**Background**
A maker of welded seating and upholstery wants a reclining massage chair for private homes. Its buyers want a massage from neck to soles without a therapist, and most will stand the chair against a living-room wall.

**Goals**
- Massage the back by machine over at least 800 mm, from the neck to under the thighs.
- Press with at least 250 N at the shoulders, and adjust there by at least 80 mm in depth.
- Let the points of pressure close to 70 mm apart and open to 170 mm. Tap at least 500 times a minute.
- Squeeze shoulders, arms, hips, calves and feet, work the soles, and warm the back, calves and feet.
- Recline by at least 25° within 30 s. Raise the legs by at least 70°, and suit leg lengths that differ by 150 mm.
- Shade the head with a hood that swings at least 50° by hand and stays where it is left.

**Constraints**
- Sitter up to 150 kg; 1,500 N on the seat.
- Full recline with 50 mm between chair and wall.
- At most 900 mm wide, with at least 440 mm between the sides of the seat; at most 190 kg.
- 230 V, 260 W, through a detachable cord for an IEC 60320 C14 inlet. IEC 60335-2-32 applies.
- Dry rooms; four sessions of 20 minutes a day.
- One stop control ends all movement. Without power, seat and legs stay where they are.
- 1,500 chairs a year, at a factory cost of at most €1,800.
- The maker has no press tools for steel. Every mould must repay itself within two years.

# The design

**A heavy sitter, 50 mm from a wall**

1. **Load cases.** A 150 kg sitter weighs 1,470 N, so the seat is sized for 1,500 N. The legs load their frame most when they lie level and extended. I allow 220 N there for the foot unit and the feet in it.

2. **The seat slides forward as it tips.** A fixed pivot loses. With the hood's axis 186 mm behind and 598 mm above the pivot, 29.6° of recline would carry it 271 mm toward the wall. Separate drives for slide and tilt would work, but cost a second large actuator. So one push rod moves a sliding frame 265 mm, and two swing links from the base lift the seat's front. The hood's axis then moves at most 41 mm rearward.

3. **Recline force.** I estimate 3.2 kN at worst, still to be tested; the rod gives 6 kN. At its 7.5 kN current limit the 40 x 40 x 3 slider tube, 544 mm long, sees 7,500 x 544 / 4 / 4,860 mm³ = 210 N/mm², hence S355. The pivots are 12 mm pins in sintered bronze: an estimated 2.7 kN / (12 x 8) = 28 N/mm², too much for acetal.

4. **Width.** The seat's mounting plates stand 532 mm apart, and hip pads 22 mm thick leave 488 mm. The armrests are hollow and reach over the frame, so the chair ends at 812 mm across the hub caps.

**One track for neck and thighs**

5. **A single arc of 850 mm radius.** An S-shaped track would follow the lumbar curve better, but needs racks of more than one curvature. One arc lets a single mould make all 14 rack segments, and another both back covers. The depth drive makes up for part of the difference. This is the main choice that cost decides.

6. **Travel.** The carriage runs through 62.3°. Its two rows of rollers lie 8.5° apart, so at the lower rollers' face, 735 mm from the centre, they cover 70.8° or about 910 mm. The lower end stops leave 1.5° of the track unused: there, with the head fully forward, the lower rollers would run about 10 mm into the rear seat tube. As it is they pass it by about 8 mm. Leaving 2° unused would put the end magnet on a rack screw. Four nylon wheels run in channels, and two 18-tooth pinions climb the racks. The drive's rated 440 N m about the track's centre gives 440 / 0.868 m = 507 N at the racks. The carriage weighs about 110 N, and I allow 100 N for drag.

7. **Depth.** The head swings 33° about the travel shaft on toothed sectors. The upper rollers advance about 90 mm. The drive gives 66 N m at the head; 250 N square to the back has a lever of 212 mm and takes 53 N m, and the head's weight about 5 N m. At the 60 mm sector radius the teeth carry 1,100 N. With bearings only in the carriage's side plates, the 12 mm depth shaft would see about 305 N/mm² before counting its cross holes. Brackets beside the head bring that down to about 70.

8. **Kneading and width from one shaft.** A separate width drive would add a motor and screws. Instead each arm rides on a boss slanted by 16°, and a link keeps it from turning. The upper rollers sit 122 mm from the shaft, so each moves ±34 mm sideways and their spacing runs from 60 to 194 mm. The lower ones sit 105 mm from it and run from 127 - 2 x 105 x sin 16° = 69 mm to 185; at 89 mm they would close only to 78. The longer arms clear the carriage, as they hold these rollers 121 mm from the travel shaft, where shorter ones would hold them at 115. With the head back the lower rollers' face lies 13 mm nearer the sitter than the upper ones', so under the thighs they press on the seat's webbing, which gives way. A 60 N side force on each arm asks 2 x 60 x 0.122 x tan 16° = 4.2 N m; the motor gives 8.

9. **Tapping.** Cranks of 1.8 mm, 180° apart, rock the arms through the same links. With 125 N square to the back on an arm's upper roller the link carries 125 x 91 / 45 = 253 N, or 0.46 N m at the crank; the drive gives 0.83. Pulleys of 12 and 60 mm turn 3,000 rpm into about 600 taps a minute.

**Legs that rise, then lengthen**

10. **Lift.** A 3 kN push rod passes at least 57 mm from the knee axis and gives about 172 N m. I estimate a need of 138 N m, to be tested. The rod pushes on the middle of a seat tube 532 mm long, with up to 3.8 kN at its current limit. At 3 mm wall this 30 mm tube then sees about 204 N/mm²; at 2 mm it would see about 271, beyond S235's yield. Half the seat load adds 750 x 532 / 8 / 2,480 mm³ = 20 at the tube's corners. That leaves about 5% to yield, so the tube must become S355, or the relief from its welded ends be worked out, before release.

11. **Extension.** The foot box slides 180 mm on two 20 mm tubes, driven by a Tr12 x 3 screw with 600 N against the 220 N above. It stands about 12 mm off the floor when down, so it may extend only with the legs raised.

12. **Soles.** Two shafts carry lobed rollers. The drive's 3 N m at 31 mm gives 97 N; 90 N of foot weight at a friction of 0.5 asks 45 N.

**Squeeze, warmth and shade**

13. **Air instead of more motors.** Twelve packs of four cells and twelve of two make 72 cells, fed by one pump at 35 kPa through three valve banks. The valves vent when power goes. Six 8 W mats heat back, calves and soles.

14. **Hood.** It turns on hollow axles that pass its wires. Rubber washers squeezed from 2 to 1.8 mm hold it, and stop screws limit it to 60°.

**How 1,500 chairs a year are made**

- Frame plates: laser-cut, with pivot holes reamed, since there are no press tools. Tubes and guides are sawn, rails and spines rolled to the track's arc. The frames are welded in jigs and powder coated.
- Shafts, pins, bosses and hubs: turned. The highly loaded travel and depth shafts are 42CrMo4.
- Massage and sole rollers, wheels, plain bushes and racks: injection-moulded, so these rollers and wheels are hollow or webbed, not solid.
- Visible shells: injection-moulded ABS, mostly 2.5 to 3.5 mm thick. Their screws enter from behind or in wells, except on the back covers.
- Pads: moulded foam under sewn synthetic leather, with pockets for cells and heaters.
- Bought: push rods, gearmotors, pump, valves, supply, bearings, air packs, heaters, display, buttons and encoder.

**Wires and hoses across moving joints**

- The 230 V side ends at an enclosed supply in the base, and the base frame is earthed. Everything else runs on 24 V or less.
- Four boards for drives and power share a serial bus, so one trunk cable each serves the seat, the carriage and the leg unit.
- Leads and hoses hang in loops under the seat's front and between calf and foot plates.
- The stop button opens a relay that cuts all motors, valves and heaters. Worms and screws hold seat and legs.

**Order of assembly and service**

1. Build the base with supply, board and pump; pin the recline rod, run in the sliding frame and fit the base covers.
2. Fit the lower rubber end stops and five racks a side, feed the carriage in at the track's top, then add the last two racks, all the rack screws and the upper end stops. The back covers follow.
3. Pin the seat frame to the slider and links, then hang the leg unit.
4. Fit pods, side panels, seat board and pads; the hood goes on last.
5. For service, run the carriage up, take off the hood and then the upper back cover, which four screws hold.

**Check against the brief**

- Back coverage 800 mm: met, about 910.
- Force 250 N: met, about 290 after the head's weight.
- Depth 80 mm: met at the upper rollers, about 90.
- Spacing 70 to 170 mm: met, 60 to 194 at the upper rollers and 69 to 185 at the lower ones.
- Tapping 500 a minute: met, 600.
- Squeeze, soles and warmth: provided; comfort to be tested.
- Recline 25° in 30 s: met, 29.6° in 26.5 s.
- Legs 70° and 150 mm: met, 80° and 180 mm.
- Hood 50°: met, 60°; its hold is to be tested.
- 150 kg sitter: drive margins to be tested. Seat load 1,500 N: met if the board is birch plywood, which bears about 32 N/mm² across its grain; the model names no grade yet, so one must be set. Shared over the 9 mm board's 225 mm span it gives 6 N/mm², and 20 if it all sits on the front edge. The front tube then sees about 57 of its 235.
- Wall gap 50 mm: met, 41, if the gap is set with the hood back.
- Width 900 mm: met, 812. Seat 440 mm: met, 488. Mass 190 kg: met, 168.
- 230 V: met. 260 W: missed at full load; the supply delivers up to 240 W, and at a usual 88% efficiency draws 240 / 0.88 = 273 W. The main board must cap its output at 9.5 A, which isn't in the model yet.
- C14 inlet: met. IEC 60335-2-32 and daily duty: to be tested.
- Stop control and holding without power: provided by relay, worms and screws; to be tested.
- Cost of €1,800, and moulds that repay themselves within two years, or 3,000 chairs: not costed; both must be worked out before release. The single arc, shared moulds and laser-cut frame serve both.

Weak spots I accept: the arc does not follow the lumbar curve, and the massage pauses while the seat tips, to spare the 10 A supply, though recline and leg lift together can still ask 10.6 A, which the 9.5 A cap must hold back. A large air pack can push with 35 kPa x 140 x 84 mm = 410 N. How far this bends the pod liners and the outer calf walls must be tested.


design.py (build123d, millimetres) builds the pieces and their assembly, and ends with product, the parts list, where each made piece names the folder of its shop programs. Its other words: bodies: what moves as one, the first standing still; joins: how the copies of a body hold; joints: a tree, each at 0 in the pose drawn; stops: copies that meet at the end of a range; loops: pins that close a linkage; couples: gears, screws, belts and cables; cables: drawn only; order: each copy with the way it comes from, and how far; show: about six seconds of the product at work; carries: the load of its use; yearly: how many are made in a year; spec: the ratings, loads, sizes and flows of such a product; drives: what moves each axis; tools: tool points with their payload; unit: two parts of one bought reducer or screw. Part 1 of 4:

FILE: design.py
"""Reclining massage chair: roller carriage on a curved track, air cells, leg unit with sole rollers, swinging hood."""
import math
from functools import cache

from build123d import *

# x runs from the toe to the rear and y to the sitter's right. Side profiles are drawn as (x, z) and grow toward the sitter's left.

SIDE = Plane.XZ.location
BOTH = (-1, 1)
UP = (Align.CENTER, Align.CENTER, Align.MIN)
DOWN = (Align.CENTER, Align.CENTER, Align.MAX)
HIDE = 1  # synthetic leather
WALL = 3  # moulded covers
FLIP = Rot(180, 0, 0)


# ---------------------------------------------------------------- placing
def polar(radius, angle, centre=(0, 0)):
    return centre[0] + radius * math.cos(math.radians(angle)), centre[1] + radius * math.sin(math.radians(angle))


def bearing_of(a, b):
    return math.degrees(math.atan2(b[1] - a[1], b[0] - a[0]))


def side(y=0, at=(0, 0), turn=0):
    """A side profile's plane at y, with its origin at (x, z), turned in that plane."""
    return Pos(at[0], y, at[1]) * SIDE * Rot(0, 0, turn)


def beside(s, y, thick, at=(0, 0), turn=0):
    """A flat piece on side s (-1 left, 1 right), from y outward."""
    return side(s * y + thick * (s > 0), at, turn)


def along(way, y, at=(0, 0), turn=0):
    """A round piece at y whose z points to the left (-1) or the right (1)."""
    return side(y, at, turn) * Rot(180 * (way > 0), 0, 0)


def turned_to(point, angle, origin=(0, 0)):
    """Where a point of a turned side profile lies."""
    return polar(math.hypot(*point), angle + bearing_of((0, 0), point), origin)


def xyz(at, y=0):
    return [at[0], y, at[1]]


def facing(at, angle, y=0):
    """Lying across the chair at (x, z): the piece's x rises by the angle toward the rear, its z is the face that looks up and forward."""
    return Pos(at[0], y, at[1]) * Rot(0, -angle, 0)


# ---------------------------------------------------------------- sculpted bodies
def inward(points, by):
    """A closed, anticlockwise outline moved inward."""
    out = []
    for a, b, c in zip(points[-1:] + points[:-1], points, points[1:] + points[:1]):
        way = ((b - a).normalized() * (c - b).length + (c - b).normalized() * (b - a).length).normalized()
        out.append(b + Vector(-way.Y, way.X) * by)
    return out


def roll(start, end, turn=80):
    """Rings (inset, height) of a rolled edge, from where it stands upright to where it lies flat."""
    turns = [math.radians(turn * k / 3) for k in range(4)]
    return [(round(start[0] + (end[0] - start[0]) * (1 - math.cos(t)) / (1 - math.cos(turns[-1])), 3), round(start[1] + (end[1] - start[1]) * math.sin(t) / math.sin(turns[-1]), 3)) for t in turns]


def crown(start, end):
    """Two runs of rings: a rolled edge and the shallow dome inside it."""
    reach, rise = end[0] - start[0], end[1] - start[1]
    edge = roll(start, (start[0] + min(0.45 * abs(rise), 0.3 * reach), start[1] + 0.5 * rise), 90 - math.degrees(math.atan(abs(rise) / reach)))
    return [edge, [edge[-1], ((edge[-1][0] + end[0]) / 2, start[1] + 0.86 * rise), end]]


def under(runs):
    return [run[::-1] for run in runs[::-1]]


WELT_WIDTH, WELT_HEIGHT = 6, 1.8


def sculpt(outline, runs, inset=0.0, crowned=False, hollow=False, welts=True, slope=0.0):
    """A smooth body lofted along z through copies of a closed outline. runs: lists of rings (inset, height), lofted one by one; a gap between two runs is a piped seam.
    inset: the same body that much smaller all round. crowned: the rings shrink toward the middle. hollow: the underside stays where it is. slope: the rings rise along x."""
    points = [Vector(*p) for p in outline]
    if sum(a.cross(b).Z for a, b in zip(points, points[1:] + points[:1])) < 0:
        points.reverse()
    knots = [0.0]
    for a, b in zip(points, points[1:] + points[:1]):
        knots.append(knots[-1] + (b - a).length)
    low, high = (Vector(pick(p.X for p in points), pick(p.Y for p in points)) for pick in (min, max))
    middle, half = (low + high) / 2, (high - low) / 2
    rings = list(dict.fromkeys(r for run in runs for r in run))
    path = [Vector(rings[0][0] + 1, rings[0][1]), *(Vector(*r) for r in rings), Vector(rings[-1][0] + 1, rings[-1][1])]
    normals = [Vector((b - a).Y, (a - b).X).normalized() for a, b in zip(path, path[1:])]
    shift = {r: (m + n) * (inset / (1 + m.dot(n))) for r, m, n in zip(rings, normals, normals[1:])}
    if hollow:
        shift[rings[0]] = Vector(inset / normals[1].X, 0)

    def wire(depth, height, more):
        ring = [middle + Vector((p - middle).X * (1 - depth / half.X), (p - middle).Y * (1 - depth / half.Y)) for p in points] if crowned else points
        ring = inward(ring, more.X + depth * (not crowned))
        return Wire([Edge.make_spline([p + Vector(0, 0, height + more.Y + slope * p.X) for p in ring], periodic=True, parameters=knots)])

    lofts = [[wire(*r, shift[r]) for r in run] for run in runs]
    for k, (run, after) in enumerate(zip(runs, runs[1:])):
        a, b = run[-1], after[0]
        if a != b:
            bead = [wire(a[0] + (b[0] - a[0]) * t, a[1] + (b[1] - a[1]) * t, shift[a] * (1 - t) + shift[b] * t - Vector(WELT_HEIGHT, 0)) for t in [0.5] * welts]
            lofts.append([lofts[k][-1], *bead, lofts[k + 1][0]])
    skins = [face for wires in lofts for face in Shell.make_loft(wires).faces()]
    return Solid(Shell([Face(lofts[0][0]), *skins, Face(lofts[len(runs) - 1][-1])])).fix()


def bolster(half, edge, reach, belly=2):
    """Runs of an upholstered block between z = -half and half: a crowned band, and a piped seam and a rolled edge at each end."""
    end, band = roll((belly, half - reach), (belly + edge, half)), half - reach - WELT_WIDTH
    return [[(d, -h) for d, h in end[::-1]], [(belly, -band), (0, 0), (belly, band)], end]


def pillow(below, above, reach):
    """Runs of a soft pad: two crowns and the piped seam between them at z = 0."""
    return under(crown((0, -WELT_WIDTH / 2), (reach, -below))) + crown((0, WELT_WIDTH / 2), (reach, above))


def mirrored(half):
    """An outline that is symmetric about its first axis, from one half."""
    return half + [(u, -v) for u, v in half[::-1] if v]


def lozenge(length, width, corner, bow=0):
    """The outline of a pad: a rectangle with round corners and sides that bow out."""
    a, b = length / 2, width / 2
    quarter = [(a, 0), (a - bow / 3, (b - corner) / 2), *(polar(corner, t, (a - bow - corner, b - bow - corner)) for t in (5, 45, 85)), ((a - corner) / 2, b - bow / 3)]
    return mirrored(quarter + [(0, b)] + [(-u, v) for u, v in quarter[::-1]])


def within(body, mouths):
    for mouth in mouths:
        body = body.split(mouth)
    return body


def covering(form, *mouths):
    """The sewn cover of a form, open behind the plane of each mouth."""
    skins, ends = [], [([], []) for _ in mouths]
    for k, inset in enumerate((0, HIDE)):
        for face in within(form(inset), mouths).faces():
            flat = [end[k] for end, mouth in zip(ends, mouths) if face.geom_type == GeomType.PLANE and abs(mouth.to_local_coords(face.center()).Z) < 0.01]
            (flat[0] if flat else skins).append(face)
    return Solid(Shell([*skins, *(rim for outer, inner in ends for rim in Compound(outer).cut(*inner).faces())])).fix()


def padding(form, *mouths, less=()):
    """The foam that fills a cover, less its pockets."""
    with BuildPart(mode=Mode.PRIVATE) as part:
        add(within(form(HIDE, False), mouths))
        for pocket in less:
            add(pocket, mode=Mode.SUBTRACT)
    return part.part


def above(height):
    """A mouth at the bottom of a side profile."""
    return Plane((0, height, 0), z_dir=(0, 1, 0))


def before(x):
    return Plane((x, 0, 0), z_dir=(-1, 0, 0))


def slab(size, corner, high, draft=0):
    """A block with round corners on z = 0 that widens by the draft."""
    with BuildPart(mode=Mode.PRIVATE) as part:
        with BuildSketch():
            RectangleRounded(*size, corner)
        extrude(amount=high, taper=-draft)
    return part.part


def opposite(piece):
    """The right-hand piece for a left-hand one."""
    with BuildPart() as part:
        add(piece)
        mirror(about=Plane.XY, mode=Mode.REPLACE)
    return part.part


def region(*edges):
    """A face bounded by splines (three points or more) and lines, closed by lines between them."""
    with BuildSketch(mode=Mode.PRIVATE) as sketch:
        with BuildLine():
            for run, after in zip(edges, edges[1:] + edges[:1]):
                if len(run) > 1:
                    Spline(run) if len(run) > 2 else Line(run)
                if run[-1] != after[0]:
                    Line(run[-1], after[0])
        make_face()
    return sketch.sketch


def prism(face, low, high):
    return Solid.extrude(face.face().moved(Pos(0, 0, low)), (0, 0, high - low))


def post(d, at, low, high, draft=0.6):
    """A drafted boss or bore, d across at z = low, that widens up to z = high."""
    return Solid.make_cone(d / 2, d / 2 + abs(high - low) * math.tan(math.radians(draft)), abs(high - low), Plane((*at, low), z_dir=(0, 0, high - low)))


def screw_bosses(pilot, low, places, wall=2.3):
    """Bosses from their ends at z = low up into a wall. places: (x, y, z of the wall's inner face)."""
    return [post(pilot + 2 * wall, (x, y), low, high + WALL / 2) - Solid.make_cylinder(pilot / 2, high - low + WALL, Plane((x, y, low))) for x, y, high in places]


def well_posts(hole, low, places):
    return [post(2 * hole + 4.6, (x, y), low, high) for x, y, high in places]


def well_bores(hole, low, places):
    return [post(2 * hole, (x, y), low + WALL, high + 20) + post(hole, (x, y), low, low + WALL) for x, y, high in places]


def screw_wells(hole, low, places):
    """In the part that is being built: wells for screws' heads, from their feet at z = low up through a wall. places: (x, y, z of the wall's middle)."""
    add(well_posts(hole, low, places))
    add(well_bores(hole, low, places), mode=Mode.SUBTRACT)


def rounded(corners, radius):
    """A polygon with round corners."""
    with BuildSketch(mode=Mode.PRIVATE) as sketch:
        with BuildLine():
            FilletPolyline(*corners, radius=radius, close=True)
        make_face()
    face = sketch.face()
    return face if face.normal_at().Z > 0 else -face


def holes(d, *places):
    """Round holes in the sketch that is being drawn."""
    with Locations(*places):
        Circle(d / 2, mode=Mode.SUBTRACT)


def bore(d, at, way, length):
    """A hole in the part that is being built."""
    add(Solid.make_cylinder(d / 2, length, Plane(at, z_dir=way)), mode=Mode.SUBTRACT)


def cross_hole(z, d=4):
    bore(d, (-40, 0, z), (1, 0, 0), 80)


def turned(*profile):
    """A solid of revolution about z from its (radius, z) outline."""
    with BuildPart(mode=Mode.PRIVATE) as part:
        with BuildSketch(Plane.XZ):
            with BuildLine():
                Polyline(*profile, close=True)
            make_face()
        revolve(axis=Axis.Z)
    return part.part


def box_section(w, h, wall=2):
    with BuildSketch(mode=Mode.PRIVATE) as sketch:
        RectangleRounded(w, h, wall + 1)
        RectangleRounded(w - 2 * wall, h - 2 * wall, 1, mode=Mode.SUBTRACT)
    return sketch.sketch


def channel_section(w, h, wall):
    with BuildSketch(mode=Mode.PRIVATE) as sketch:
        Rectangle(w, h, align=(Align.CENTER, Align.MIN))
        with Locations((0, wall)):
            Rectangle(w - 2 * wall, h, align=(Align.CENTER, Align.MIN), mode=Mode.SUBTRACT)
    return sketch.sketch


def box_tube(w, h, length, wall=2):
    with BuildPart() as part:
        extrude(box_section(w, h, wall), length)
    return part.part


def round_tube(d, wall, length):
    with BuildPart() as part:
        with BuildSketch():
            Circle(d / 2)
            holes(d - 2 * wall, (0, 0))
        extrude(amount=length)
    return part.part


def grid(a, b):
    return [(u * a, v * b) for u in BOTH for v in BOTH]


BACKLASH = 0.2


def teeth(module, count, angles):
    """A fan of 20 degree involute teeth at these angles, or the whole wheel."""
    pitch, press = module * count / 2, math.radians(20)
    base, root, tip = pitch * math.cos(press), pitch - 1.25 * module, pitch + module

    def half(r):
        rolled = math.acos(min(base / r, 1))
        return math.degrees((math.pi * module - BACKLASH) / (4 * pitch) + math.tan(press) - press - math.tan(rolled) + rolled)

    flank, step = (max(base, root), pitch, tip), 180 / count
    with BuildSketch(mode=Mode.PRIVATE) as sketch:
        with BuildLine():
            for a in angles:
                for s in BOTH:
                    ThreePointArc([polar(r, a + s * half(r)) for r in flank])
                    foot = polar(root, a + s * (half(flank[0]) + (step - half(flank[0])) * 0.3 * (base > root)))
                    if base > root:
                        Line(polar(base, a + s * half(base)), foot)
                    Line(foot, polar(root, a + s * step))
                Line(polar(tip, a - half(tip)), polar(tip, a + half(tip)))
            if len(angles) < count:
                Polyline(polar(root, angles[0] - step), (0, 0), polar(root, angles[-1] + step))
        make_face()
    return sketch.sketch


def wheel(d, width, hole, wall=2.8):
    """A moulded wheel about z = 0: rim, web and hub of one wall, drafted from the web."""
    r, h, lean = d / 2, width / 2, width * 0.006
    half = [(hole / 2, 0), (hole / 2 + lean, h), (hole / 2 + wall - lean, h), (hole / 2 + wall, wall / 2), (r - wall, wall / 2), (r - wall + lean, h), (r - lean - 0.8, h), (r - lean, h - 0.8), (r, 0)]
    return turned(*mirrored(half))


def pan_screw(d, length, head, high, point):
    with BuildPart() as part:
        add(turned((0, -length), (d * (0.1 if point else 0.39), -length), (d / 2, d * (0.8 if point else 0.12) - length), (d / 2, 0), (head / 2, 0), (head / 2, 0.55 * high), (0.31 * head, high), (0, high)))
        with Locations((0, 0, high)):
            Box(head / 2, d / 5, high, mode=Mode.SUBTRACT)
            Box(d / 5, head / 2, high, mode=Mode.SUBTRACT)
    return part.part


@cache
def make_tapping_screw(d, length):
    return pan_screw(d, length, 1.9 * d, 0.83 * d, True)


@cache
def make_pan_screw(d, length):
    return pan_screw(d, length, *{3: (5.6, 2.4), 4: (8, 3.1), 5: (9.5, 3.7)}[d], False)


@cache
def make_countersunk_screw(d, length):
    with BuildPart() as part:
        add(turned((0, -length), (0.04 * d, -length), (d / 2, 1.2 * d - length), (d / 2, -d / 2), (d, 0), (0, 0)))
        Box(d, d / 5, 0.8 * d, mode=Mode.SUBTRACT)
        Box(d / 5, d, 0.8 * d, mode=Mode.SUBTRACT)
    return part.part


@cache
def make_cap_screw(d, length, shoulder=None):
    """ISO 4762; with a shoulder (diameter, length), ISO 7379."""
    head, high, key = {4: (7, 4, 3), 5: (8.5, 5, 4), 6: (10, 6, 5), 8: (13, 8, 6)}[d] if not shoulder else (13, 5.5, 4)
    with BuildPart() as part:
        add(turned((0, -length), (0.39 * d, -length), (d / 2, 0.12 * d - length), (d / 2, 0), (head / 2, 0), (head / 2, 0.9 * high), (0.45 * head, high), (0, high)))
        if shoulder:
            Cylinder(shoulder[0] / 2, shoulder[1], align=DOWN)
        with BuildSketch(Plane.XY.offset(high)):
            RegularPolygon(key / 2, 6, major_radius=False)
        extrude(amount=-0.55 * high, mode=Mode.SUBTRACT)
    return part.part


def hexagon(flats, high, hole):
    with BuildPart(mode=Mode.PRIVATE) as part:
        with BuildSketch():
            RegularPolygon(flats / 2, 6, major_radius=False)
            holes(hole, (0, 0))
        extrude(amount=high)
    return part.part


@cache
def make_nut(d, locking=True):
    """locking: with a nylon insert."""
    flats, high, insert = {4: (7, 3.2, 5), 6: (10, 5.2, 7), 8: (13, 6.8, 9.5)}[d]
    with BuildPart() as part:
        add(hexagon(flats, high, d))
        if locking:
            add(turned((d / 2, high), (0.47 * flats, high), (0.4 * flats, insert), (d / 2, insert)))
    return part.part


CLIPS = {8: (16, 1), 9: (18.5, 1.1)}  # DIN 6799 by groove: outside, thickness


@cache
def make_clip(groove):
    outside, thick = CLIPS[groove]
    with BuildPart() as part:
        with BuildSketch():
            Circle(outside / 2)
            holes(groove, (0, 0))
            Rectangle(outside, 0.82 * groove, align=(Align.MIN, Align.CENTER), mode=Mode.SUBTRACT)
        extrude(amount=thick)
    return part.part


CIRCLIP = (23.9, 1.2)  # DIN 471 for a shaft of 25: groove, thickness


@cache
def make_circlip():
    """Its lugs are left out."""
    groove, thick = CIRCLIP
    with BuildPart() as part:
        with BuildSketch():
            Circle(groove / 2 + 3)
            holes(groove, (0, 0))
            Rectangle(groove, 3, align=(Align.MIN, Align.CENTER), mode=Mode.SUBTRACT)
        extrude(amount=thick)
    return part.part


@cache
def make_spring_pin(length):
    """ISO 8752, 4 across as fitted; its slot is left out."""
    return turned((1.2, 0), (1.6, 0), (2, 0.7), (2, length - 0.7), (1.6, length), (1.2, length))


MAGNET_D, SENSOR_EYE = 10, 12


@cache
def make_magnet(high):
    return turned((0, 0), (MAGNET_D / 2, 0), (MAGNET_D / 2, high), (0, high))


@cache
def make_grommet(hole, thick, wall=1.5):
    """Snaps into a wall that lies between z = 0 and thick, from below."""
    r = hole / 2
    return turned((r - wall, -1.5), (r + 2, -1.5), (r + 2, 0), (r, 0), (r, thick), (r + 0.6, thick), (r - 0.3, thick + 1.5), (r - wall, thick + 1.5))


@cache
def make_pinch_edge():
    """A rubber strip that closes a contact under 20 N anywhere along it."""
    with BuildPart() as part:
        Box(14, 360, 7, align=UP)
        fillet(part.edges().filter_by(Axis.Y).group_by(Axis.Z)[-1], 5)
    return part.part


BEARINGS = {6901: (12, 15.8, 24, 6), 6005: (25, 32, 47, 12)}  # bore, inner ring, outside, width


@cache
def make_ring(number, outer):
    hole, between, outside, width = BEARINGS[number]
    return round_tube(outside, (outside - between) / 2 - 0.05, width) if outer else round_tube(between, (between - hole) / 2, width)


STANDOFF_D, STANDOFF_HIGH, PCB = 4.2, 8, 1.6


@cache
def make_standoff():
    return round_tube(STANDOFF_D, 0.6, STANDOFF_HIGH)


SHAFT = 12
GEARCASE_D, GEARCASE_HIGH, GEARMOTOR_PIN = 64, 48, 53
GEARMOTOR_SCREWS = [polar(24, a) for a in (60, 180, 300)]
WORM_OFFSET, MOTOR_END = 24, 108


@cache
def make_gearmotor():
    """24 V worm gearmotor with a hollow output and a Hall counter; it stands on its mounting face."""
    with BuildPart() as part:
        Cylinder(GEARCASE_D / 2, GEARCASE_HIGH, align=UP)
        fillet(part.edges().sort_by(Axis.Z)[-1], 5)
        with Locations(Pos(0, -WORM_OFFSET, GEARCASE_HIGH / 2) * Rot(0, 90, 0)):
            add(turned((0, -28), (11, -28), (13, -26), (13, 30), (23, 34), (23, MOTOR_END - 14), (21, MOTOR_END - 12), (21, MOTOR_END - 2), (19, MOTOR_END), (0, MOTOR_END)))
        add(turned((0, 0), (9, 0), (9, 4), (13.05, 4), (13.05, 44), (11.05, 44), (11.05, GEARCASE_HIGH), (0, GEARCASE_HIGH)), mode=Mode.SUBTRACT)
        for x, y in GEARMOTOR_SCREWS:
            bore(5, (x, y, 0), (0, 0, 1), 12)
    return part.part


@cache
def make_gearmotor_hub():
    with BuildPart() as part:
        add(turned((SHAFT / 2, 4.05), (13, 4.05), (13, 43.95), (11, 43.95), (11, GEARMOTOR_PIN + 5), (SHAFT / 2, GEARMOTOR_PIN + 5)))
        cross_hole(GEARMOTOR_PIN)
    return part.part


EYE_HOLE, EYE_WIDTH, PISTON = 10, 20, 12


@cache
def make_actuator_case(length, stroke):
    """24 V push rod, from its rear eye along x; length is from eye to eye, drawn in."""
    nose = length - 32
    with BuildPart() as part:
        with BuildSketch():
            SlotCenterPoint((12, 0), (0, 0), 24)
        extrude(amount=EYE_WIDTH / 2, both=True)
        with BuildSketch(Plane.YZ.offset(26)):
            SlotCenterPoint((0, -22), (0, 0), 46)
        extrude(amount=50)
        with Locations(Rot(0, 90, 0)):
            add(turned((0, 76), (20, 76), (20, 96), (18, 98), (18, nose), (0, nose)))
        add(Solid.make_cylinder(21, 85, Plane((76, 0, -44), z_dir=(1, 0, 0))))
        bore(30, (nose - 10, 0, 0), (-1, 0, 0), stroke + PISTON)
        bore(25.1, (nose, 0, 0), (-1, 0, 0), 10)
        bore(EYE_HOLE + 0.1, (0, 0, -15), (0, 0, 1), 30)
    return part.part


@cache
def make_actuator_rod(length, stroke):
    back = length - 42 - stroke - PISTON
    with BuildPart() as part:
        with Locations(Rot(0, 90, 0)):
            add(turned((0, back), (14.95, back), (14.95, back + PISTON), (12.5, back + PISTON), (12.5, length - 22), (0, length - 22)))
        with BuildSketch():
            SlotCenterPoint((length - 6, 0), (length, 0), 24)
            holes(EYE_HOLE + 0.1, (length, 0))
        extrude(amount=EYE_WIDTH / 2, both=True)
    return part.part


def unit(size, taps, corner=3):
    """The housing of a bought unit, on its mounting face, with M4 holes."""
    with BuildPart(mode=Mode.PRIVATE) as part:
        Box(*size, align=UP)
        fillet(part.edges().filter_by(Axis.Z), corner)
        for x, y in taps:
            bore(4, (x, y, 0), (0, 0, 1), 8)
    return part.part


SUPPLY_SCREWS, PUMP_SCREWS, VALVE_SCREWS = grid(75, 25), grid(45, 20), grid(52, 12)


def make_supply():
    with BuildPart() as part:
        add(unit((215, 115, 30), SUPPLY_SCREWS))
        with Locations((100, 0, 30)):
            Box(16, 96, 24, mode=Mode.SUBTRACT)
        with Locations((-40, 0, 30)):
            Cylinder(28, 3, mode=Mode.SUBTRACT)
    return part.part


def make_pump():
    with BuildPart() as part:
        add(unit((110, 56, 10), PUMP_SCREWS))
        with Locations(Pos(0, 0, 36) * Rot(0, 90, 0)):
            add(turned((0, -80), (4, -80), (4, -66), (26, -66), (29, -62), (29, -10), (22, -6), (22, 62), (8, 64), (0, 64)))
    return part.part


VALVE_PORTS = [18 * k - 45 for k in range(6)]


@cache
def make_valve_bank():
    with BuildPart() as part:
        add(unit((120, 40, 10), VALVE_SCREWS))
        with Locations(*[(x, 0, 10) for x in VALVE_PORTS]):
            Box(15, 30, 13, align=UP)
        for x in VALVE_PORTS:
            add(Solid.make_cylinder(2.5, 12, Plane((x, 15, 16), z_dir=(0, 1, 0))))
    return part.part


INLET_CUT = (47.5, 27.5)  # snap-in IEC 60320 C14 inlet with switch and 5 x 20 fuse


def make_inlet():
    with BuildPart() as part:
        Box(51, 31, 2.5, align=UP)
        Box(INLET_CUT[0] - 0.2, INLET_CUT[1] - 0.2, 24, align=DOWN)
        with Locations((0, 0, -2)):
            Box(12, INLET_CUT[1] + 0.8, 3, align=DOWN)
        with BuildSketch(Plane.XY.offset(2.5)):
            Polygon((-20, -12), (-8, -12), (-3, -7), (-3, 7), (-8, 12), (-20, 12), align=None)
        extrude(amount=-16, mode=Mode.SUBTRACT)
        with Locations((16, 0, 2.5)):
            Box(10, 16, 4, align=UP)
    return part.part


@cache
def make_sensor():
    """Hall end sensor with its lug."""
    with BuildPart() as part:
        with BuildSketch():
            SlotCenterPoint((6, 0), (0, 0), 9)
            holes(3.2, (0, 0))
        extrude(amount=3)
        with Locations((SENSOR_EYE, 0, 0)):
            Box(14, 9, 7, align=UP)
    return part.part


def circuit_board(size, screws):
    with BuildPart() as part:
        with BuildSketch():
            RectangleRounded(*size, 3)
            holes(3.2, *screws)
        extrude(amount=PCB)
    return part.part


MAIN_BOARD, MAIN_BOARD_SCREWS = (160, 110), grid(74, 49)
DRIVE_BOARD, DRIVE_BOARD_SCREWS = (150, 66), grid(69, 27)
MAIN_SOCKETS = {"supply": (68, -24), "pump": (-20, -46), "recline": (20, -46), "trunk": (-70, 16)}
DRIVE_SOCKETS = {"trunk 1": (67, 0), "trunk 2": (-67, 0), **{f"motor {k + 1}": (30 * k - 45, 26) for k in range(4)}, "sensor 1": (-55, -26), "sensor 2": (-42, -26), "valves": (20, -26)}
JUNCTION_SOCKETS = {"trunk": (67, 0), "carriage": (46, 25), "leg": (-67, 10), "actuator": (-68, -11), "keypad": (-52, 26), "dial": (-32, 26), "heater 1": (2, 26), "heater 2": (18, 26),
                    "valves 1": (-51, -26), "valves 2": (-29, -26), "speaker 1": (20, -26), "speaker 2": (30, -26), "light 1": (44, -26), "light 2": (54, -26)}


def make_main_board():
    return circuit_board(MAIN_BOARD, MAIN_BOARD_SCREWS)


def make_junction_board():
    return circuit_board(DRIVE_BOARD, DRIVE_BOARD_SCREWS)


@cache
def make_drive_board():
    return circuit_board(DRIVE_BOARD, DRIVE_BOARD_SCREWS)


# ================================================================ pivots
PIN_HOLE, BUSH_SEAT, BUSH_LENGTH, BUSH_FLANGE = 12.1, 16, 6, 2
PLATE, LINK = 4, 6  # frame plates and lugs; links and posts
PIVOT_GRIP = PLATE + BUSH_FLANGE + LINK + 0.2
FORK = EYE_WIDTH / 2 + 0.5
CLEVIS_GRIP = 2 * (FORK + PLATE) + 0.2
LUG_HIGH, CLEVIS_HOLE = 34, 10.2
HEAVY_WALL = 3  # of the tubes that an actuator pushes on


def clipped_pin(d, grip, groove):
    """Head below z = 0, then the grip and a DIN 6799 groove."""
    r, top = d / 2 - 0.02, grip + CLIPS[groove][1] + 0.05
    return turned((0, -3), (d / 2 + 3, -3), (d / 2 + 3, 0), (r, 0), (r, grip), (groove / 2, grip), (groove / 2, top), (r, top), (r, top + 2), (r - 0.8, top + 2.8), (0, top + 2.8))


@cache
def make_pivot_pin():
    return clipped_pin(SHAFT, PIVOT_GRIP, 9)


@cache
def make_clevis_pin():
    return clipped_pin(EYE_HOLE, CLEVIS_GRIP, 8)


@cache
def make_bush():
    """Pressed in 0.2 tight, which closes the bore to 12.1."""
    r, hole = BUSH_SEAT / 2 + 0.1, SHAFT / 2 + 0.15
    return turned((hole, -BUSH_FLANGE), (11, -BUSH_FLANGE), (11, 0), (r, 0), (r, BUSH_LENGTH - 0.5), (r - 0.5, BUSH_LENGTH), (hole, BUSH_LENGTH))


@cache
def make_bronze_bush():
    """Oiled sintered bronze: the recline's pivots press with 28 N/mm2, which acetal wouldn't bear."""
    r = BUSH_SEAT / 2 + 0.015
    return turned((6.03, -BUSH_FLANGE), (11, -BUSH_FLANGE), (11, 0), (r, 0), (r, BUSH_LENGTH - 0.4), (r - 0.4, BUSH_LENGTH), (6.03, BUSH_LENGTH))


def lug(hole, foot):
    with BuildPart() as part:
        with BuildSketch():
            Polygon((0, -foot / 2), (LUG_HIGH, -14), (LUG_HIGH, 14), (0, foot / 2), align=None)
            with Locations((LUG_HIGH, 0)):
                Circle(14)
            holes(hole, (LUG_HIGH, 0))
        extrude(amount=PLATE)
    return part.part


@cache
def make_actuator_lug():
    return lug(CLEVIS_HOLE, 28)


@cache
def make_recline_lug():
    return lug(CLEVIS_HOLE, 38)


@cache
def make_link_lug():
    return lug(PIN_HOLE, 54)


def stub(body, length, journal, width):
    """A wheel's axle, welded into a plate from behind."""
    return turned((0, -1.5), (body / 2 + 2, -1.5), (body / 2 + 2, 0), (body / 2, 0), (body / 2, length), (journal / 2, length), (journal / 2, length + width - 0.8), (journal / 2 - 0.8, length + width), (0, length + width))


# ================================================================ base but for its feet
FOOT_HIGH, BASE_TUBE, BASE_TUBES_X = 8, (60, 25), (445, 1160, 1400)
BASE_TOP = FOOT_HIGH + BASE_TUBE[1]
GUIDE, GUIDE_Y, GUIDE_X = (60, 30, 4), 320, (405, 1440)
GUIDE_Z, GUIDE_TOP = BASE_TOP + GUIDE[0] / 2, BASE_TOP + GUIDE[0]
FOOT_Y, FOOT_SCREWS, FEET_X = 303, (-16, 16), (BASE_TUBES_X[0], BASE_TUBES_X[2])
TAB, TAB_HOLE = 4, 33
SKIRT_TABS_X, COVER_TABS_X, COVER_TAB_Y = (480, 760), (1250, 1380), 305
TRAY_X, TRAY_HALF, SHEET, TRAY_FLANGE = (1130, 1462), 255, 2, 50
TRAY_TOP = BASE_TOP + SHEET
SUPPLY_AT, PUMP_AT, MAIN_BOARD_AT, INLET_AT = (1280, -188), (1270, -80), (1280, 170), (-188, 62)


@cache
def make_base_guide():
    with BuildPart() as part:
        extrude(channel_section(*GUIDE), (GUIDE_X[1] - GUIDE_X[0]) / 2, both=True)
    return part.part


@cache
def make_base_tube():
    with BuildPart() as part:
        extrude(box_section(*BASE_TUBE), GUIDE_Y, both=True)
        for s in BOTH:
            for x in FOOT_SCREWS:
                bore(3.3, (x, -BASE_TUBE[1] / 2, s * FOOT_Y), (0, 1, 0), 3)
    return part.part


@cache
def make_foot():
    with BuildPart() as part:
        with BuildSketch():
            RectangleRounded(96, 48, 8)
        extrude(amount=-FOOT_HIGH, taper=8)
        for x in FOOT_SCREWS:
            bore(4.5, (x, 0, 0), (0, 0, -1), FOOT_HIGH)
            bore(10, (x, 0, -3.5), (0, 0, -1), FOOT_HIGH)
    return part.part


@cache
def make_cover_tab():
    with BuildPart() as part:
        with BuildSketch():
            Polygon((-12, 0), (12, 0), (12, TAB_HOLE), (-12, TAB_HOLE), align=None)
            with Locations((0, TAB_HOLE)):
                Circle(12)
            holes(4, (0, TAB_HOLE))
        extrude(amount=TAB)
    return part.part


def shifted(places, by):
    return [(x + by[0], y + by[1]) for x, y in places]


def bent_section(corners, thick, radius):
    """A sheet seen edge on: its middle line with bends of this inside radius."""
    with BuildSketch(mode=Mode.PRIVATE) as sketch:
        with BuildLine():
            FilletPolyline(*corners, radius=radius + thick / 2)
        trace(line_width=thick)
    return sketch.sketch


TRAY_WINDOW = (44, 44)


def tray_holes():
    holes(4.5, *shifted(SUPPLY_SCREWS, SUPPLY_AT), *shifted(PUMP_SCREWS, PUMP_AT))
    holes(STANDOFF_D, *shifted(MAIN_BOARD_SCREWS, MAIN_BOARD_AT))
    holes(4.5, EARTH_AT)
    with Locations((BASE_TUBES_X[2], 0)):
        RectangleRounded(*TRAY_WINDOW, 3, mode=Mode.SUBTRACT)


EARTH_AT = (1444, -120)


def make_tray():
    with BuildPart() as part:
        section = bent_section([(TRAY_X[0], SHEET / 2), (TRAY_X[1] - SHEET / 2, SHEET / 2), (TRAY_X[1] - SHEET / 2, TRAY_FLANGE)], SHEET, SHEET)
        extrude(Plane.XZ * section, TRAY_HALF, both=True)
        with BuildSketch():
            Polygon((TRAY_X[0], -TRAY_HALF), (TRAY_X[1], -TRAY_HALF), (TRAY_X[1], TRAY_HALF), (TRAY_X[0], TRAY_HALF), align=None)
            tray_holes()
            split(bisect_by=Plane.YZ.offset(TRAY_X[1] - 2 * SHEET), keep=Keep.BOTTOM)
        floor = extrude(amount=SHEET, mode=Mode.PRIVATE)
        split(bisect_by=Plane.YZ.offset(TRAY_X[1] - 2 * SHEET))
        add(floor)
        with Locations((TRAY_X[1], INLET_AT[0], INLET_AT[1] - BASE_TOP)):
            Box(3 * SHEET, *INLET_CUT, mode=Mode.SUBTRACT)
    return part.part


# ================================================================ sliding frame and recline linkage
CHEEK_Y = 266  # inner face of the seat's mounting plates
LINK_Y = CHEEK_Y + PLATE + BUSH_FLANGE
ROD_Z = BASE_TOP + LUG_HIGH
SEAT_PIVOT, LINK_FOOT, LINK_HEAD = (1050, 330), (BASE_TUBES_X[0], ROD_Z), (788, 405)
SLIDE, SLIDER_TUBE = 265, 40
SLIDER_TUBES = [(x, ROD_Z + LUG_HIGH + SLIDER_TUBE / 2) for x in (960, 1080)]
SLIDE_ROLLERS = [(x, GUIDE_Z) for x in (860, 1230)]
SLIDE_ROLLER = (GUIDE[0] - 2 * GUIDE[2] - 0.3, 24, 16.2)
SLIDE_ROLLER_Y = GUIDE_Y - GUIDE[2] - 0.3 - SLIDE_ROLLER[1] / 2
RECLINE_ROD = (BASE_TUBES_X[2] - SLIDER_TUBES[0][0], SLIDE)
RECLINE_EYES = [(BASE_TUBES_X[2], ROD_Z), (SLIDER_TUBES[0][0], ROD_Z)]


@cache
def make_slider_plate():
    with BuildPart() as part:
        with BuildSketch():
            add(rounded([(833, 40), (1257, 40), (1257, 84), (1112, 112), (1078, 354), (1022, 354), (925, 150), (833, 90)], 14))
            add(rounded([(985, 165), (1075, 165), (1052, 285), (1038, 285)], 6), mode=Mode.SUBTRACT)
            holes(BUSH_SEAT, SEAT_PIVOT)
            holes(20.2, *SLIDE_ROLLERS)
        extrude(amount=LINK)
    return part.part


@cache
def make_slider_tube():
    return box_tube(SLIDER_TUBE, SLIDER_TUBE, 2 * LINK_Y, HEAVY_WALL)


@cache
def make_slide_axle():
    return stub(20, SLIDE_ROLLER_Y - SLIDE_ROLLER[1] / 2 - 0.2 - LINK_Y, 16, SLIDE_ROLLER[1] - 0.5)


@cache
def make_slide_roller():
    """Solid: each carries up to 1100 N as the seat starts to tip."""
    r, h, hole = (size / 2 for size in SLIDE_ROLLER)
    return turned((hole, -h), (r - 0.8, -h), (r, 0.8 - h), (r, h - 0.8), (r - 0.8, h), (hole, h))


@cache
def make_swing_link():
    length = math.dist(LINK_FOOT, LINK_HEAD)
    with BuildPart() as part:
        with BuildSketch():
            SlotCenterPoint((length / 2, 0), (0, 0), 40)
            holes(BUSH_SEAT, (0, 0), (length, 0))
        extrude(amount=LINK)
    return part.part


# ================================================================ seat and back frame with the track
TRACK, TRACK_RADIUS, TRACK_START = (640, 1130), 850, -82
RAIL, RAIL_Y, PINION_GAP = (40, 18, 2), 172, 2  # the gap lies between a rail's flanges and the pinion's side
RACK_Y = RAIL_Y - RAIL[1] - PINION_GAP
MODULE, PINION_TEETH, FACE = 2, 18, 8
RING_TEETH = (2 * TRACK_RADIUS + MODULE * PINION_TEETH) // MODULE
RACK_TEETH, RACKS = 29, 7
TOOTH_ANGLE = 360 / RING_TEETH
RACK_ANGLE = RACK_TEETH * TOOTH_ANGLE
TRACK_SWEEP = RACKS * RACK_ANGLE
SPINE = 30
SPINE_RADIUS, SPINE_Y = TRACK_RADIUS + RAIL[0] / 2 + SPINE / 2, RACK_Y + SPINE
RACK_SCREWS = (-3, 3)
RACK_ANGLES = [TRACK_START + (k + 0.5) * RACK_ANGLE for k in range(RACKS)]
TRACK_STOPS = (TRACK_START + 1.95, TRACK_START + TRACK_SWEEP - 0.45)
COVER_ANGLES, COVER_SWEEP, COVER_NOTCH, HOOP_OFFSET = (-57, -15), 42, 4, 12
HOOP_ANGLES = [a + s * HOOP_OFFSET for a in COVER_ANGLES for s in BOTH]
HOOP_RADIUS, HOOP_SCREW_Y = 944, 130
OUTRIGGER_ANGLES = (-79.5, COVER_ANGLES[0] + COVER_NOTCH)
POD_ARM_ANGLE = COVER_ANGLES[1] + COVER_NOTCH
SEAT_ORIGIN, SEAT_TILT, SEAT_TUBES_X = (750, 405), -11, (-225, 0)
SEAT_TUBE, SEAT_BOARD, SEAT_BOARD_SINK, SEAT_BOARD_SCREW_Y = 30, 9, 3.6, 200
SEAT_FRAME = facing(SEAT_ORIGIN, SEAT_TILT)
WEBBING, WEBBINGS_Y, WEBBING_SCREW_Z = (50, 1.5), (-120, -60, 60, 120), -3
KNEE = (400, 490)
PANEL_POSTS, PANEL_Y = [(625, 395), (865, 430), (1045, 440)], 352
SEAT_VALVES_AT, JUNCTION_AT = (625, 354), (890, 372)
HUB = (1236, 928)  # axis of the pods and the hood
POD_PLATE_Y, POD_PLATE, POD_BOSS_D, POD_BOSS_END = 294, 8, 36, 369
HOOD_STOP, HOOD_STOP_POST, HOOD_STOP_PIN, HOOD_SWING = (70, 0), 16, 10, 60
HOOD_STOP_THREAD, HOOD_STOP_HOLE = 13, 18  # M6
POD_SCREWS = [(75, -30), (75, 30), (165, 0)]


def on_track(angle, radius=TRACK_RADIUS):
    return polar(radius, angle, TRACK)


def track_end(s):
    """Rails and spine tubes are bent about their own origin, and begin at the track's lower end on the right, at its upper end on the left."""
    return TRACK_START + TRACK_SWEEP * (s < 0)


def spine_holes():
    return [polar(SPINE_RADIUS, a + b - TRACK_START) for a in RACK_ANGLES for b in RACK_SCREWS]


@cache
def make_rail():
    with BuildPart() as part:
        revolve(Plane.XZ * Pos(TRACK_RADIUS, 0) * channel_section(*RAIL), Axis.Z, TRACK_SWEEP)
    return part.part


@cache
def make_track_gate():
    """A rubber buffer that shuts the end of a rail."""
    with BuildPart() as part:
        with BuildSketch():
            RectangleRounded(RAIL[0] - 2 * RAIL[2] - 0.2, 12, 1)
        extrude(amount=RAIL[1] - RAIL[2])
    return part.part


@cache
def make_spine():
    with BuildPart() as part:
        revolve(Plane.XZ * Pos(SPINE_RADIUS, 0) * box_section(SPINE, SPINE), Axis.Z, TRACK_SWEEP)
        for x, y in spine_holes():
            bore(4, (x, y, -SPINE), (0, 0, 1), 2 * SPINE)
    return part.part


RACK_BACK, RACK_WEB = SPINE_RADIUS + 9, 2.5


@cache
def make_rack():
    """One segment, about the track's centre; the spine lies on z = 0."""
    pitch, end = RING_TEETH * MODULE / 2, RACK_ANGLE / 2 - 0.004
    root, tip, points = pitch + 1.25 * MODULE, pitch - MODULE, []
    half = lambda r: math.degrees(((math.pi * MODULE - BACKLASH) / 4 + (r - pitch) * math.tan(math.radians(20))) / pitch)
    for k in range(RACK_TEETH):
        a = (k - RACK_TEETH // 2) * TOOTH_ANGLE
        points += [polar(root, a - half(root)), polar(tip, a - half(tip)), polar(tip, a + half(tip)), polar(root, a + half(root))]
    screws = [polar(SPINE_RADIUS, a) for a in RACK_SCREWS]
    with BuildPart() as part:
        with BuildSketch():
            with BuildLine():
                Polyline(polar(RACK_BACK, -end), polar(root, -end), *points, polar(root, end), polar(RACK_BACK, end))
                ThreePointArc(polar(RACK_BACK, end), (RACK_BACK, 0), polar(RACK_BACK, -end))
            make_face()
        extrude(amount=FACE)
        add(turned((root + 1.7, RACK_WEB), (RACK_BACK - 2.2, RACK_WEB), (RACK_BACK - 2, FACE), (root + 1.5, FACE)), mode=Mode.SUBTRACT)
        for x, y in screws:
            add(Solid.make_cone(3.9, 3.8, FACE, Plane((x, y, 0))))
            bore(2.8, (x, y, 0), (0, 0, 1), FACE)
    return part.part


HOOP_WIDTH, HOOP_LEG, HOOP_BEND = 30, 70, 5


@cache
def make_hoop():
    """Its back's outer face lies on z = 0."""
    y, z = SPINE_Y + PLATE / 2, PLATE / 2
    with BuildPart() as part:
        extrude(Plane.YZ * bent_section([(-y, HOOP_LEG), (-y, z), (y, z), (y, HOOP_LEG)], PLATE, HOOP_BEND), HOOP_WIDTH / 2, both=True)
        for s in BOTH:
            bore(4, (0, s * HOOP_SCREW_Y, 0), (0, 0, 1), PLATE)
    return part.part


OUTRIGGER = (30, 40)


@cache
def make_outrigger():
    return box_tube(*OUTRIGGER, CHEEK_Y - SPINE_Y)


@cache
def make_pod_arm():
    return box_tube(*OUTRIGGER, POD_PLATE_Y - SPINE_Y)


@cache
def make_mounting_plate():
    with BuildPart() as part:
        with BuildSketch():
            add(rounded([(378, 472), (378, 512), (470, 512), (590, 585), (860, 560), (930, 474), (1200, 474), (1212, 420), (1080, 290), (820, 222), (690, 222), (560, 340)], 16))
            holes(STANDOFF_D, *shifted(DRIVE_BOARD_SCREWS, JUNCTION_AT))
            holes(PIN_HOLE, KNEE, SEAT_PIVOT, LINK_HEAD)
            holes(8.5, *PANEL_POSTS)
            holes(4.5, *shifted(VALVE_SCREWS, SEAT_VALVES_AT))
            holes(10, *[on_track(a + b, SPINE_RADIUS) for a in RACK_ANGLES[:3] for b in RACK_SCREWS][:5])
            holes(PANEL_PORT_D, PANEL_PORT)
        extrude(amount=PLATE)
    return part.part


PANEL_PORT, PANEL_PORT_D = (790, 465), 36
FRAME_PORT, FRAME_PORT_D = (PANEL_PORT[0], PANEL_PORT[1] - 12), 22


@cache
def make_panel_post():
    return round_tube(22, 2, PANEL_Y - CHEEK_Y - PLATE)


@cache
def make_seat_tube():
    with BuildPart() as part:
        extrude(box_section(SEAT_TUBE, SEAT_TUBE, HEAVY_WALL), CHEEK_Y, both=True)
        for s in BOTH:
            bore(3, (0, SEAT_TUBE / 2, s * SEAT_BOARD_SCREW_Y), (0, -1, 0), HEAVY_WALL + 1)  # M3
        for y in WEBBINGS_Y:
            bore(3, (SEAT_TUBE / 2, WEBBING_SCREW_Z, y), (-1, 0, 0), HEAVY_WALL + 1)  # M3
    return part.part


SEAT_BOARD_SCREWS = [(x, s * SEAT_BOARD_SCREW_Y) for x in SEAT_TUBES_X for s in BOTH]


def make_seat_board():
    with BuildPart() as part:
        with BuildSketch():
            add(rounded([(-316, -248), (SEAT_TUBE / 2, -248), (SEAT_TUBE / 2, 248), (-316, 248)], 15))
            holes(3.5, *SEAT_BOARD_SCREWS)
        extrude(amount=SEAT_BOARD)
        for x, y in SEAT_BOARD_SCREWS:
            bore(10, (x, y, SEAT_BOARD), (0, 0, -1), SEAT_BOARD_SINK)
    return part.part


@cache
def make_pod_plate():
    x, z = (a - b for a, b in zip(on_track(POD_ARM_ANGLE, SPINE_RADIUS), HUB))
    with BuildPart() as part:
        with BuildSketch():
            add(rounded([(-22.5, -24), (70, -48), (182, -18), (x - 22, z - 19), (x + 16, z - 26), (x + 30, z + 30), (70, 48), (-22.5, 24)], 8))
            holes(POD_BOSS_D + 0.2, (0, 0))
            holes(4.5, *POD_SCREWS)
            holes(POD_PORT_D, (x, z), POD_PORT)
            holes(HOOD_STOP_POST + 0.2, HOOD_STOP)
        extrude(amount=POD_PLATE)
    return part.part


POD_PORT, POD_PORT_D = (120, 0), 14
HOOD_THREAD, POD_BOSS_THREAD = 16, 26


@cache
def make_pod_boss():
    r, length = POD_BOSS_D / 2, POD_BOSS_END - POD_PLATE_Y
    return turned((7, 0), (r, 0), (r, length - 1), (r - 1, length), (HOOD_THREAD / 2, length), (HOOD_THREAD / 2, length - POD_BOSS_THREAD), (7, length - POD_BOSS_THREAD))


# ================================================================ roller carriage
# Its profiles are drawn as (up the track, toward the sitter) from the pinion shaft.
CARRIAGE_ANGLE = TRACK_START + 150 * TOOTH_ANGLE
CAR_TURN = CARRIAGE_ANGLE + 90
WHEELBASE = 16  # degrees of track
TOP_AXLE = (TRACK_RADIUS * math.sin(math.radians(WHEELBASE)), TRACK_RADIUS * (1 - math.cos(math.radians(WHEELBASE))))
TRAVEL = (TRACK_START + 3.7 - CARRIAGE_ANGLE, TRACK_START + TRACK_SWEEP - 2.2 - WHEELBASE - CARRIAGE_ANGLE)
CAR_Y, CAR_PLATE = 127, 3
GUIDE_WHEEL = (RAIL[0] - 2 * RAIL[2] - 0.3, 17, SHAFT + 0.15)
GUIDE_WHEEL_Y = RAIL_Y - RAIL[2] - 0.4 - GUIDE_WHEEL[1] / 2
PINNED_HUB, PINION_HUB, PINION_PIN = 11, 11.8, 13.5
SECTOR_TEETH, DEPTH_MESH, DEPTH = 60, 200, 33
DEPTH_SHAFT = polar(MODULE * (SECTOR_TEETH + PINION_TEETH) / 2, DEPTH_MESH)
TIE, TIE_D, BRIDGE = (-48, -67), 20, (216, -44)
HEAD_Y, BRACKET_Y, BRACKET_EYE = 30, 51, 14
KNEAD, SLANT, WOBBLE_Y = (125, -2), 16, 70
ROLLERS, TAIL = [(68, 101), (-47, 94)], (0, -45)  # on an arm, from the kneading shaft
ARM_FROM, BALL_LENGTH, TAP_LINK, CRANK = BEARINGS[6005][3] / 2, 20, 65, 1.8
BALL_OUT = ARM_FROM + PLATE + BALL_LENGTH / 2
BALL_Y = WOBBLE_Y + BALL_OUT * math.cos(math.radians(SLANT))
ARM_BALL = (KNEAD[0] + BALL_OUT * math.sin(math.radians(SLANT)), KNEAD[1] + TAIL[1])
TAP_SHAFT = (ARM_BALL[0] - math.sqrt(TAP_LINK**2 - CRANK**2), ARM_BALL[1])
TAP_MOTOR, TAP_MOTOR_SCREWS = (14, -58), [(-12.5, 0), (12.5, 0)]
HEAD_SPACERS = [(-30, 10), (28, -18), (148, -42)]
PULLEYS, BELT, BELT_Y = (12, 60), (8, 1.2), 19
MOTOR_SHAFT, MOTOR_FLAT, MOTOR_PULLEY_HUB, PULLEY_SCREW = 5, 2, 6, 9.5
COLLAR, COLLAR_Y = 10, HEAD_Y + LINK + BUSH_FLANGE + 0.2
BOSS_PIN = 11.5
CAR_SENSOR, SENSOR_PILOT = (150, -25), 2.5


def on_car(point):
    return turned_to(point, CAR_TURN, on_track(CARRIAGE_ANGLE))


def gearmotor_screws(at, turn):
    return [turned_to(p, turn, at) for p in GEARMOTOR_SCREWS]


def on_arm(s, out=0, at=(0, 0)):
    """On the slanted arm of side s, with z pointing away from the head."""
    return side(s * WOBBLE_Y, on_car(KNEAD), CAR_TURN) * Rot(0, -s * SLANT, 0) * Pos(*at, -s * out) * Rot(180 * (s > 0), 0, 0)


def shaft(half, pins=(), grooves=False):
    """A ground shaft about z = 0 with cross holes, and DIN 6799 grooves just beyond +-half."""
    r, end = SHAFT / 2 - 0.01, half + 4 * grooves
    groove = [(r, half), (4.5, half), (4.5, half + CLIPS[9][1] + 0.05), (r, half + CLIPS[9][1] + 0.05)] * grooves
    tip = [*groove, (r, end - 0.8), (r - 0.8, end), (0, end)]
    with BuildPart(mode=Mode.PRIVATE) as part:
        add(turned(*tip, *[(x, -z) for x, z in tip[::-1]]))
        for z in pins:
            cross_hole(z)
    return part.part


@cache
def make_carriage_plate():
    with BuildPart() as part:
        with BuildSketch():
            add(rounded([(-108, -50), (-62, -83), (120, -70), (254, -50), (254, 52), (200, 50), (60, 42), (-30, 40), (-108, 10)], 10))
            add(rounded([(50, -48), (125, -48), (125, 12), (50, 12)], 14), mode=Mode.SUBTRACT)
            holes(BUSH_SEAT, (0, 0), DEPTH_SHAFT)
            holes(16.2, TOP_AXLE)
            holes(5.5, *gearmotor_screws((0, 0), 180), *gearmotor_screws(DEPTH_SHAFT, 90))
            holes(3, CAR_SENSOR)  # M3
        extrude(amount=CAR_PLATE)
    return part.part


def make_carriage_tie():
    return round_tube(TIE_D, 2, 2 * CAR_Y)


@cache
def make_shaft_bracket():
    """Stands on the tie and carries the travel and depth shafts next to the head."""
    with BuildPart() as part:
        with BuildSketch():
            Polygon((0, 0), DEPTH_SHAFT, TIE, align=None)
            offset(amount=BRACKET_EYE)
            with Locations(TIE):
                Circle(TIE_D / 2 + LINK)
            holes(BUSH_SEAT, (0, 0), DEPTH_SHAFT)
            holes(TIE_D + 0.2, TIE)
        extrude(amount=LINK)
    return part.part


def make_carriage_bridge():
    with BuildPart() as part:
        with BuildSketch():
            Rectangle(2 * CAR_Y, 72)
            holes(STANDOFF_D, *DRIVE_BOARD_SCREWS)
        extrude(amount=-SHEET)
    return part.part


@cache
def make_wheel_axle():
    return stub(16, RACK_Y + 0.3 - CAR_Y, SHAFT, GUIDE_WHEEL[1] - 0.5)


@cache
def make_guide_wheel():
    return wheel(*GUIDE_WHEEL)


TRAVEL_PINS = [RACK_Y - PINION_PIN, COLLAR_Y + COLLAR / 2, -COLLAR_Y - COLLAR / 2, GEARMOTOR_PIN - CAR_Y, PINION_PIN - RACK_Y]
DEPTH_PINION_Y = HEAD_Y - 1
DEPTH_PINS = [CAR_Y - GEARMOTOR_PIN, DEPTH_PINION_Y + PINION_PIN, -DEPTH_PINION_Y - PINION_PIN]
KNEAD_PINS = [WOBBLE_Y - BOSS_PIN, GEARMOTOR_PIN - HEAD_Y, BOSS_PIN - WOBBLE_Y]
TAP_HALF, PULLEY_PIN = BALL_Y - BALL_LENGTH / 2, 11
TRAVEL_HALF, KNEAD_HALF, CRANK_THREAD = RAIL_Y - RAIL[2] - 1, WOBBLE_Y + 8, 12
DEPTH_HALF = CAR_Y + CAR_PLATE + BUSH_FLANGE + 0.2


def make_travel_shaft():
    return shaft(TRAVEL_HALF, TRAVEL_PINS)


def make_depth_shaft():
    return shaft(DEPTH_HALF, DEPTH_PINS, True)


def make_kneading_shaft():
    return shaft(KNEAD_HALF, KNEAD_PINS)


def make_tapping_shaft():
    with BuildPart() as part:
        add(shaft(TAP_HALF, [PULLEY_PIN - BELT_Y]))
        for s in BOTH:
            bore(4, (s * CRANK, 0, s * TAP_HALF), (0, 0, -s), CRANK_THREAD)
            bore(3.3, (s * CRANK, 0, s * TAP_HALF), (0, 0, -s), CRANK_THREAD + 4)
    return part.part

@cache
def make_pinion():
    with BuildPart() as part:
        extrude(teeth(MODULE, PINION_TEETH, [360 * k / PINION_TEETH for k in range(PINION_TEETH)]), FACE, (0, 0, 1))
        with Locations((0, 0, FACE)):
            Cylinder(PINNED_HUB, PINION_HUB, align=UP)
        bore(SHAFT, (0, 0, 0), (0, 0, 1), FACE + PINION_HUB)
        cross_hole(PINION_PIN)
    return part.part


@cache
def make_collar():
    with BuildPart() as part:
        add(round_tube(2 * PINNED_HUB, PINNED_HUB - SHAFT / 2, COLLAR))
        cross_hole(COLLAR / 2)
    return part.part


@cache
def make_head_plate():
    step = 360 / SECTOR_TEETH
    with BuildPart() as part:
        with BuildSketch():
            add(rounded([(-44, 30), (-44, -30), (-8, -80), (36, -80), (90, -66), (160, -52), (160, 30), (104, 30), (76, 20), (6, 20)], 10))
            add(teeth(MODULE, SECTOR_TEETH, [DEPTH_MESH + step * (k + 0.5) for k in range(-8, 2)]))
            holes(BUSH_SEAT, (0, 0))
            holes(BEARINGS[6901][2], KNEAD, TAP_SHAFT)
            holes(5.5, *HEAD_SPACERS, *gearmotor_screws(KNEAD, 180))
            holes(13.2, TAP_MOTOR)
            holes(3.4, *shifted(TAP_MOTOR_SCREWS, TAP_MOTOR))
        extrude(amount=LINK, dir=(0, 0, 1))
    return part.part


@cache
def make_head_spacer():
    return hexagon(10, 2 * HEAD_Y, 5)


def boss_axis():
    """The kneading shaft's direction in a boss."""
    return Vector(-math.sin(math.radians(SLANT)), 0, math.cos(math.radians(SLANT)))


WOBBLE_SEAT = BEARINGS[6005][0] / 2 + 0.005
WOBBLE_GROOVE, WOBBLE_END = ARM_FROM + CIRCLIP[1] + 0.1, ARM_FROM + PLATE
WOBBLE_PROFILE = [(15, -17), (15, -ARM_FROM), (WOBBLE_SEAT, -ARM_FROM), (WOBBLE_SEAT, ARM_FROM), (CIRCLIP[0] / 2, ARM_FROM), (CIRCLIP[0] / 2, WOBBLE_GROOVE), (WOBBLE_SEAT, WOBBLE_GROOVE),
                  (WOBBLE_SEAT, WOBBLE_END - 0.8), (WOBBLE_SEAT - 0.8, WOBBLE_END)]


@cache
def make_wobble_boss():
    with BuildPart() as part:
        add(turned((0, WOBBLE_PROFILE[0][1]), *WOBBLE_PROFILE, (0, WOBBLE_END)))
        bore(SHAFT, boss_axis() * -25, boss_axis(), 40)
        bore(4, boss_axis() * -BOSS_PIN - Vector(0, 20, 0), (0, 1, 0), 40)
    return part.part


ARM_SCREWS, ARM_HUB_LIP = [polar(28, a) for a in (0, 120, 240)], 20


@cache
def make_arm_hub():
    r = BEARINGS[6005][2] / 2
    with BuildPart() as part:
        add(turned((ARM_HUB_LIP, -ARM_FROM - 2), (32.5, -ARM_FROM - 2), (32.5, ARM_FROM), (r + 0.5, ARM_FROM), (r, ARM_FROM - 0.5), (r, -ARM_FROM), (ARM_HUB_LIP, -ARM_FROM)))
        for x, y in ARM_SCREWS:
            bore(4, (x, y, ARM_FROM), (0, 0, -1), 2 * ARM_FROM + 2)
    return part.part


@cache
def make_arm():
    with BuildPart() as part:
        with BuildSketch():
            add(rounded([(-9, -56), (9, -56), (37, -14), (42, 40), (86, 100), (68, 118), (16, 56), (-14, 52), (-40, 110), (-63, 101), (-40, 32), (-37, -14)], 9))
            holes(41, (0, 0))
            holes(4.5, *ARM_SCREWS, TAIL)
            holes(6.2, *ROLLERS)
        extrude(amount=PLATE)
    return part.part


ROLLER_D, ROLLER_WIDTH, ROLLER_WEB, ROLLER_SHOULDER = 54, 24, 4, (8, 20)


@cache
def make_massage_roller():
    """A ball-like tread on a web that thickens toward the hub; its hub's inner end is sunk for the axle's head."""
    r, h, web, hub = ROLLER_D / 2, ROLLER_WIDTH / 2, ROLLER_WEB / 2, ROLLER_SHOULDER[1] - ROLLER_WIDTH / 2 - 0.8
    with BuildPart() as part:
        with BuildSketch(Plane.XZ) as section:
            with BuildLine():
                ThreePointArc((r - 2.4, -h), (r, 0), (r - 2.4, h))
                Polyline((r - 2.4, h), (r - 3.6, h), (r - 3.8, 1), (6.9, web), (6.7, h + 0.5), (4.15, h + 0.5), (4.05, 0), (4.15, -hub), (6.7, -hub), (6.9, -web), (r - 3.8, -1), (r - 3.6, -h), (r - 2.4, -h))
            make_face()
            fillet([corner for corner in section.vertices() if 0.5 < abs(corner.Y) < web + 0.5], 1)
        revolve(axis=Axis.Z)
    return part.part


@cache
def make_ball_link():
    with BuildPart() as part:
        with BuildSketch():
            SlotCenterPoint((TAP_LINK / 2, 0), (0, 0), 8)
            with Locations((0, 0), (TAP_LINK, 0)):
                Circle(10)
        extrude(amount=3, both=True)
        with Locations((0, 0), (TAP_LINK, 0)):
            Sphere(7.05, mode=Mode.SUBTRACT)
    return part.part


@cache
def make_link_ball():
    with BuildPart() as part:
        Sphere(7)
        Cylinder(3.4, BALL_LENGTH)
        Cylinder(2.05, BALL_LENGTH, mode=Mode.SUBTRACT)
    return part.part


def make_tapping_motor():
    with BuildPart() as part:
        add(turned((0, -60), (19, -60), (21, -58), (21, 0), (6.5, 0), (6.5, 4), (2.55, 4), (2.55, -4), (8.05, -4), (8.05, -50), (0, -50)))
        for x, y in TAP_MOTOR_SCREWS:
            bore(3, (x, y, 0), (0, 0, -1), 6)
    return part.part


def make_tapping_rotor():
    r = MOTOR_SHAFT / 2 - 0.005
    with BuildPart() as part:
        add(turned((0, -49.95), (8, -49.95), (8, -4.05), (r, -4.05), (r, 30), (0, 30)))
        with Locations((MOTOR_FLAT + 1, 0, 18)):
            Box(2, MOTOR_SHAFT, 12, align=UP, mode=Mode.SUBTRACT)
    return part.part


def pulley(d, hole, hub, end):
    r, h = d / 2, BELT[0] / 2 + 0.5
    return turned((hole / 2, -h - 1.5), (r + 2, -h - 1.5), (r + 2, -h), (r, -h), (r, h), (r + 2, h), (r + 2, h + 1.5), (hub, h + 1.5), (hub, end), (hole / 2, end))


def make_motor_pulley():
    with BuildPart() as part:
        add(pulley(PULLEYS[0], MOTOR_SHAFT, MOTOR_PULLEY_HUB, PULLEY_SCREW + 3.5))
        bore(3, (MOTOR_PULLEY_HUB, 0, PULLEY_SCREW), (-1, 0, 0), MOTOR_PULLEY_HUB)  # M3
    return part.part


def make_set_screw():
    with BuildPart() as part:
        add(turned((0, -4), (1.15, -4), (1.5, -3.64), (1.5, 0), (0, 0)))
        with BuildSketch():
            RegularPolygon(0.75, 6, major_radius=False)
        extrude(amount=-1.56, mode=Mode.SUBTRACT)
    return part.part


def make_tapping_pulley():
    with BuildPart() as part:
        add(pulley(PULLEYS[1], SHAFT, PINNED_HUB, PULLEY_PIN + 5))
        cross_hole(PULLEY_PIN)
    return part.part
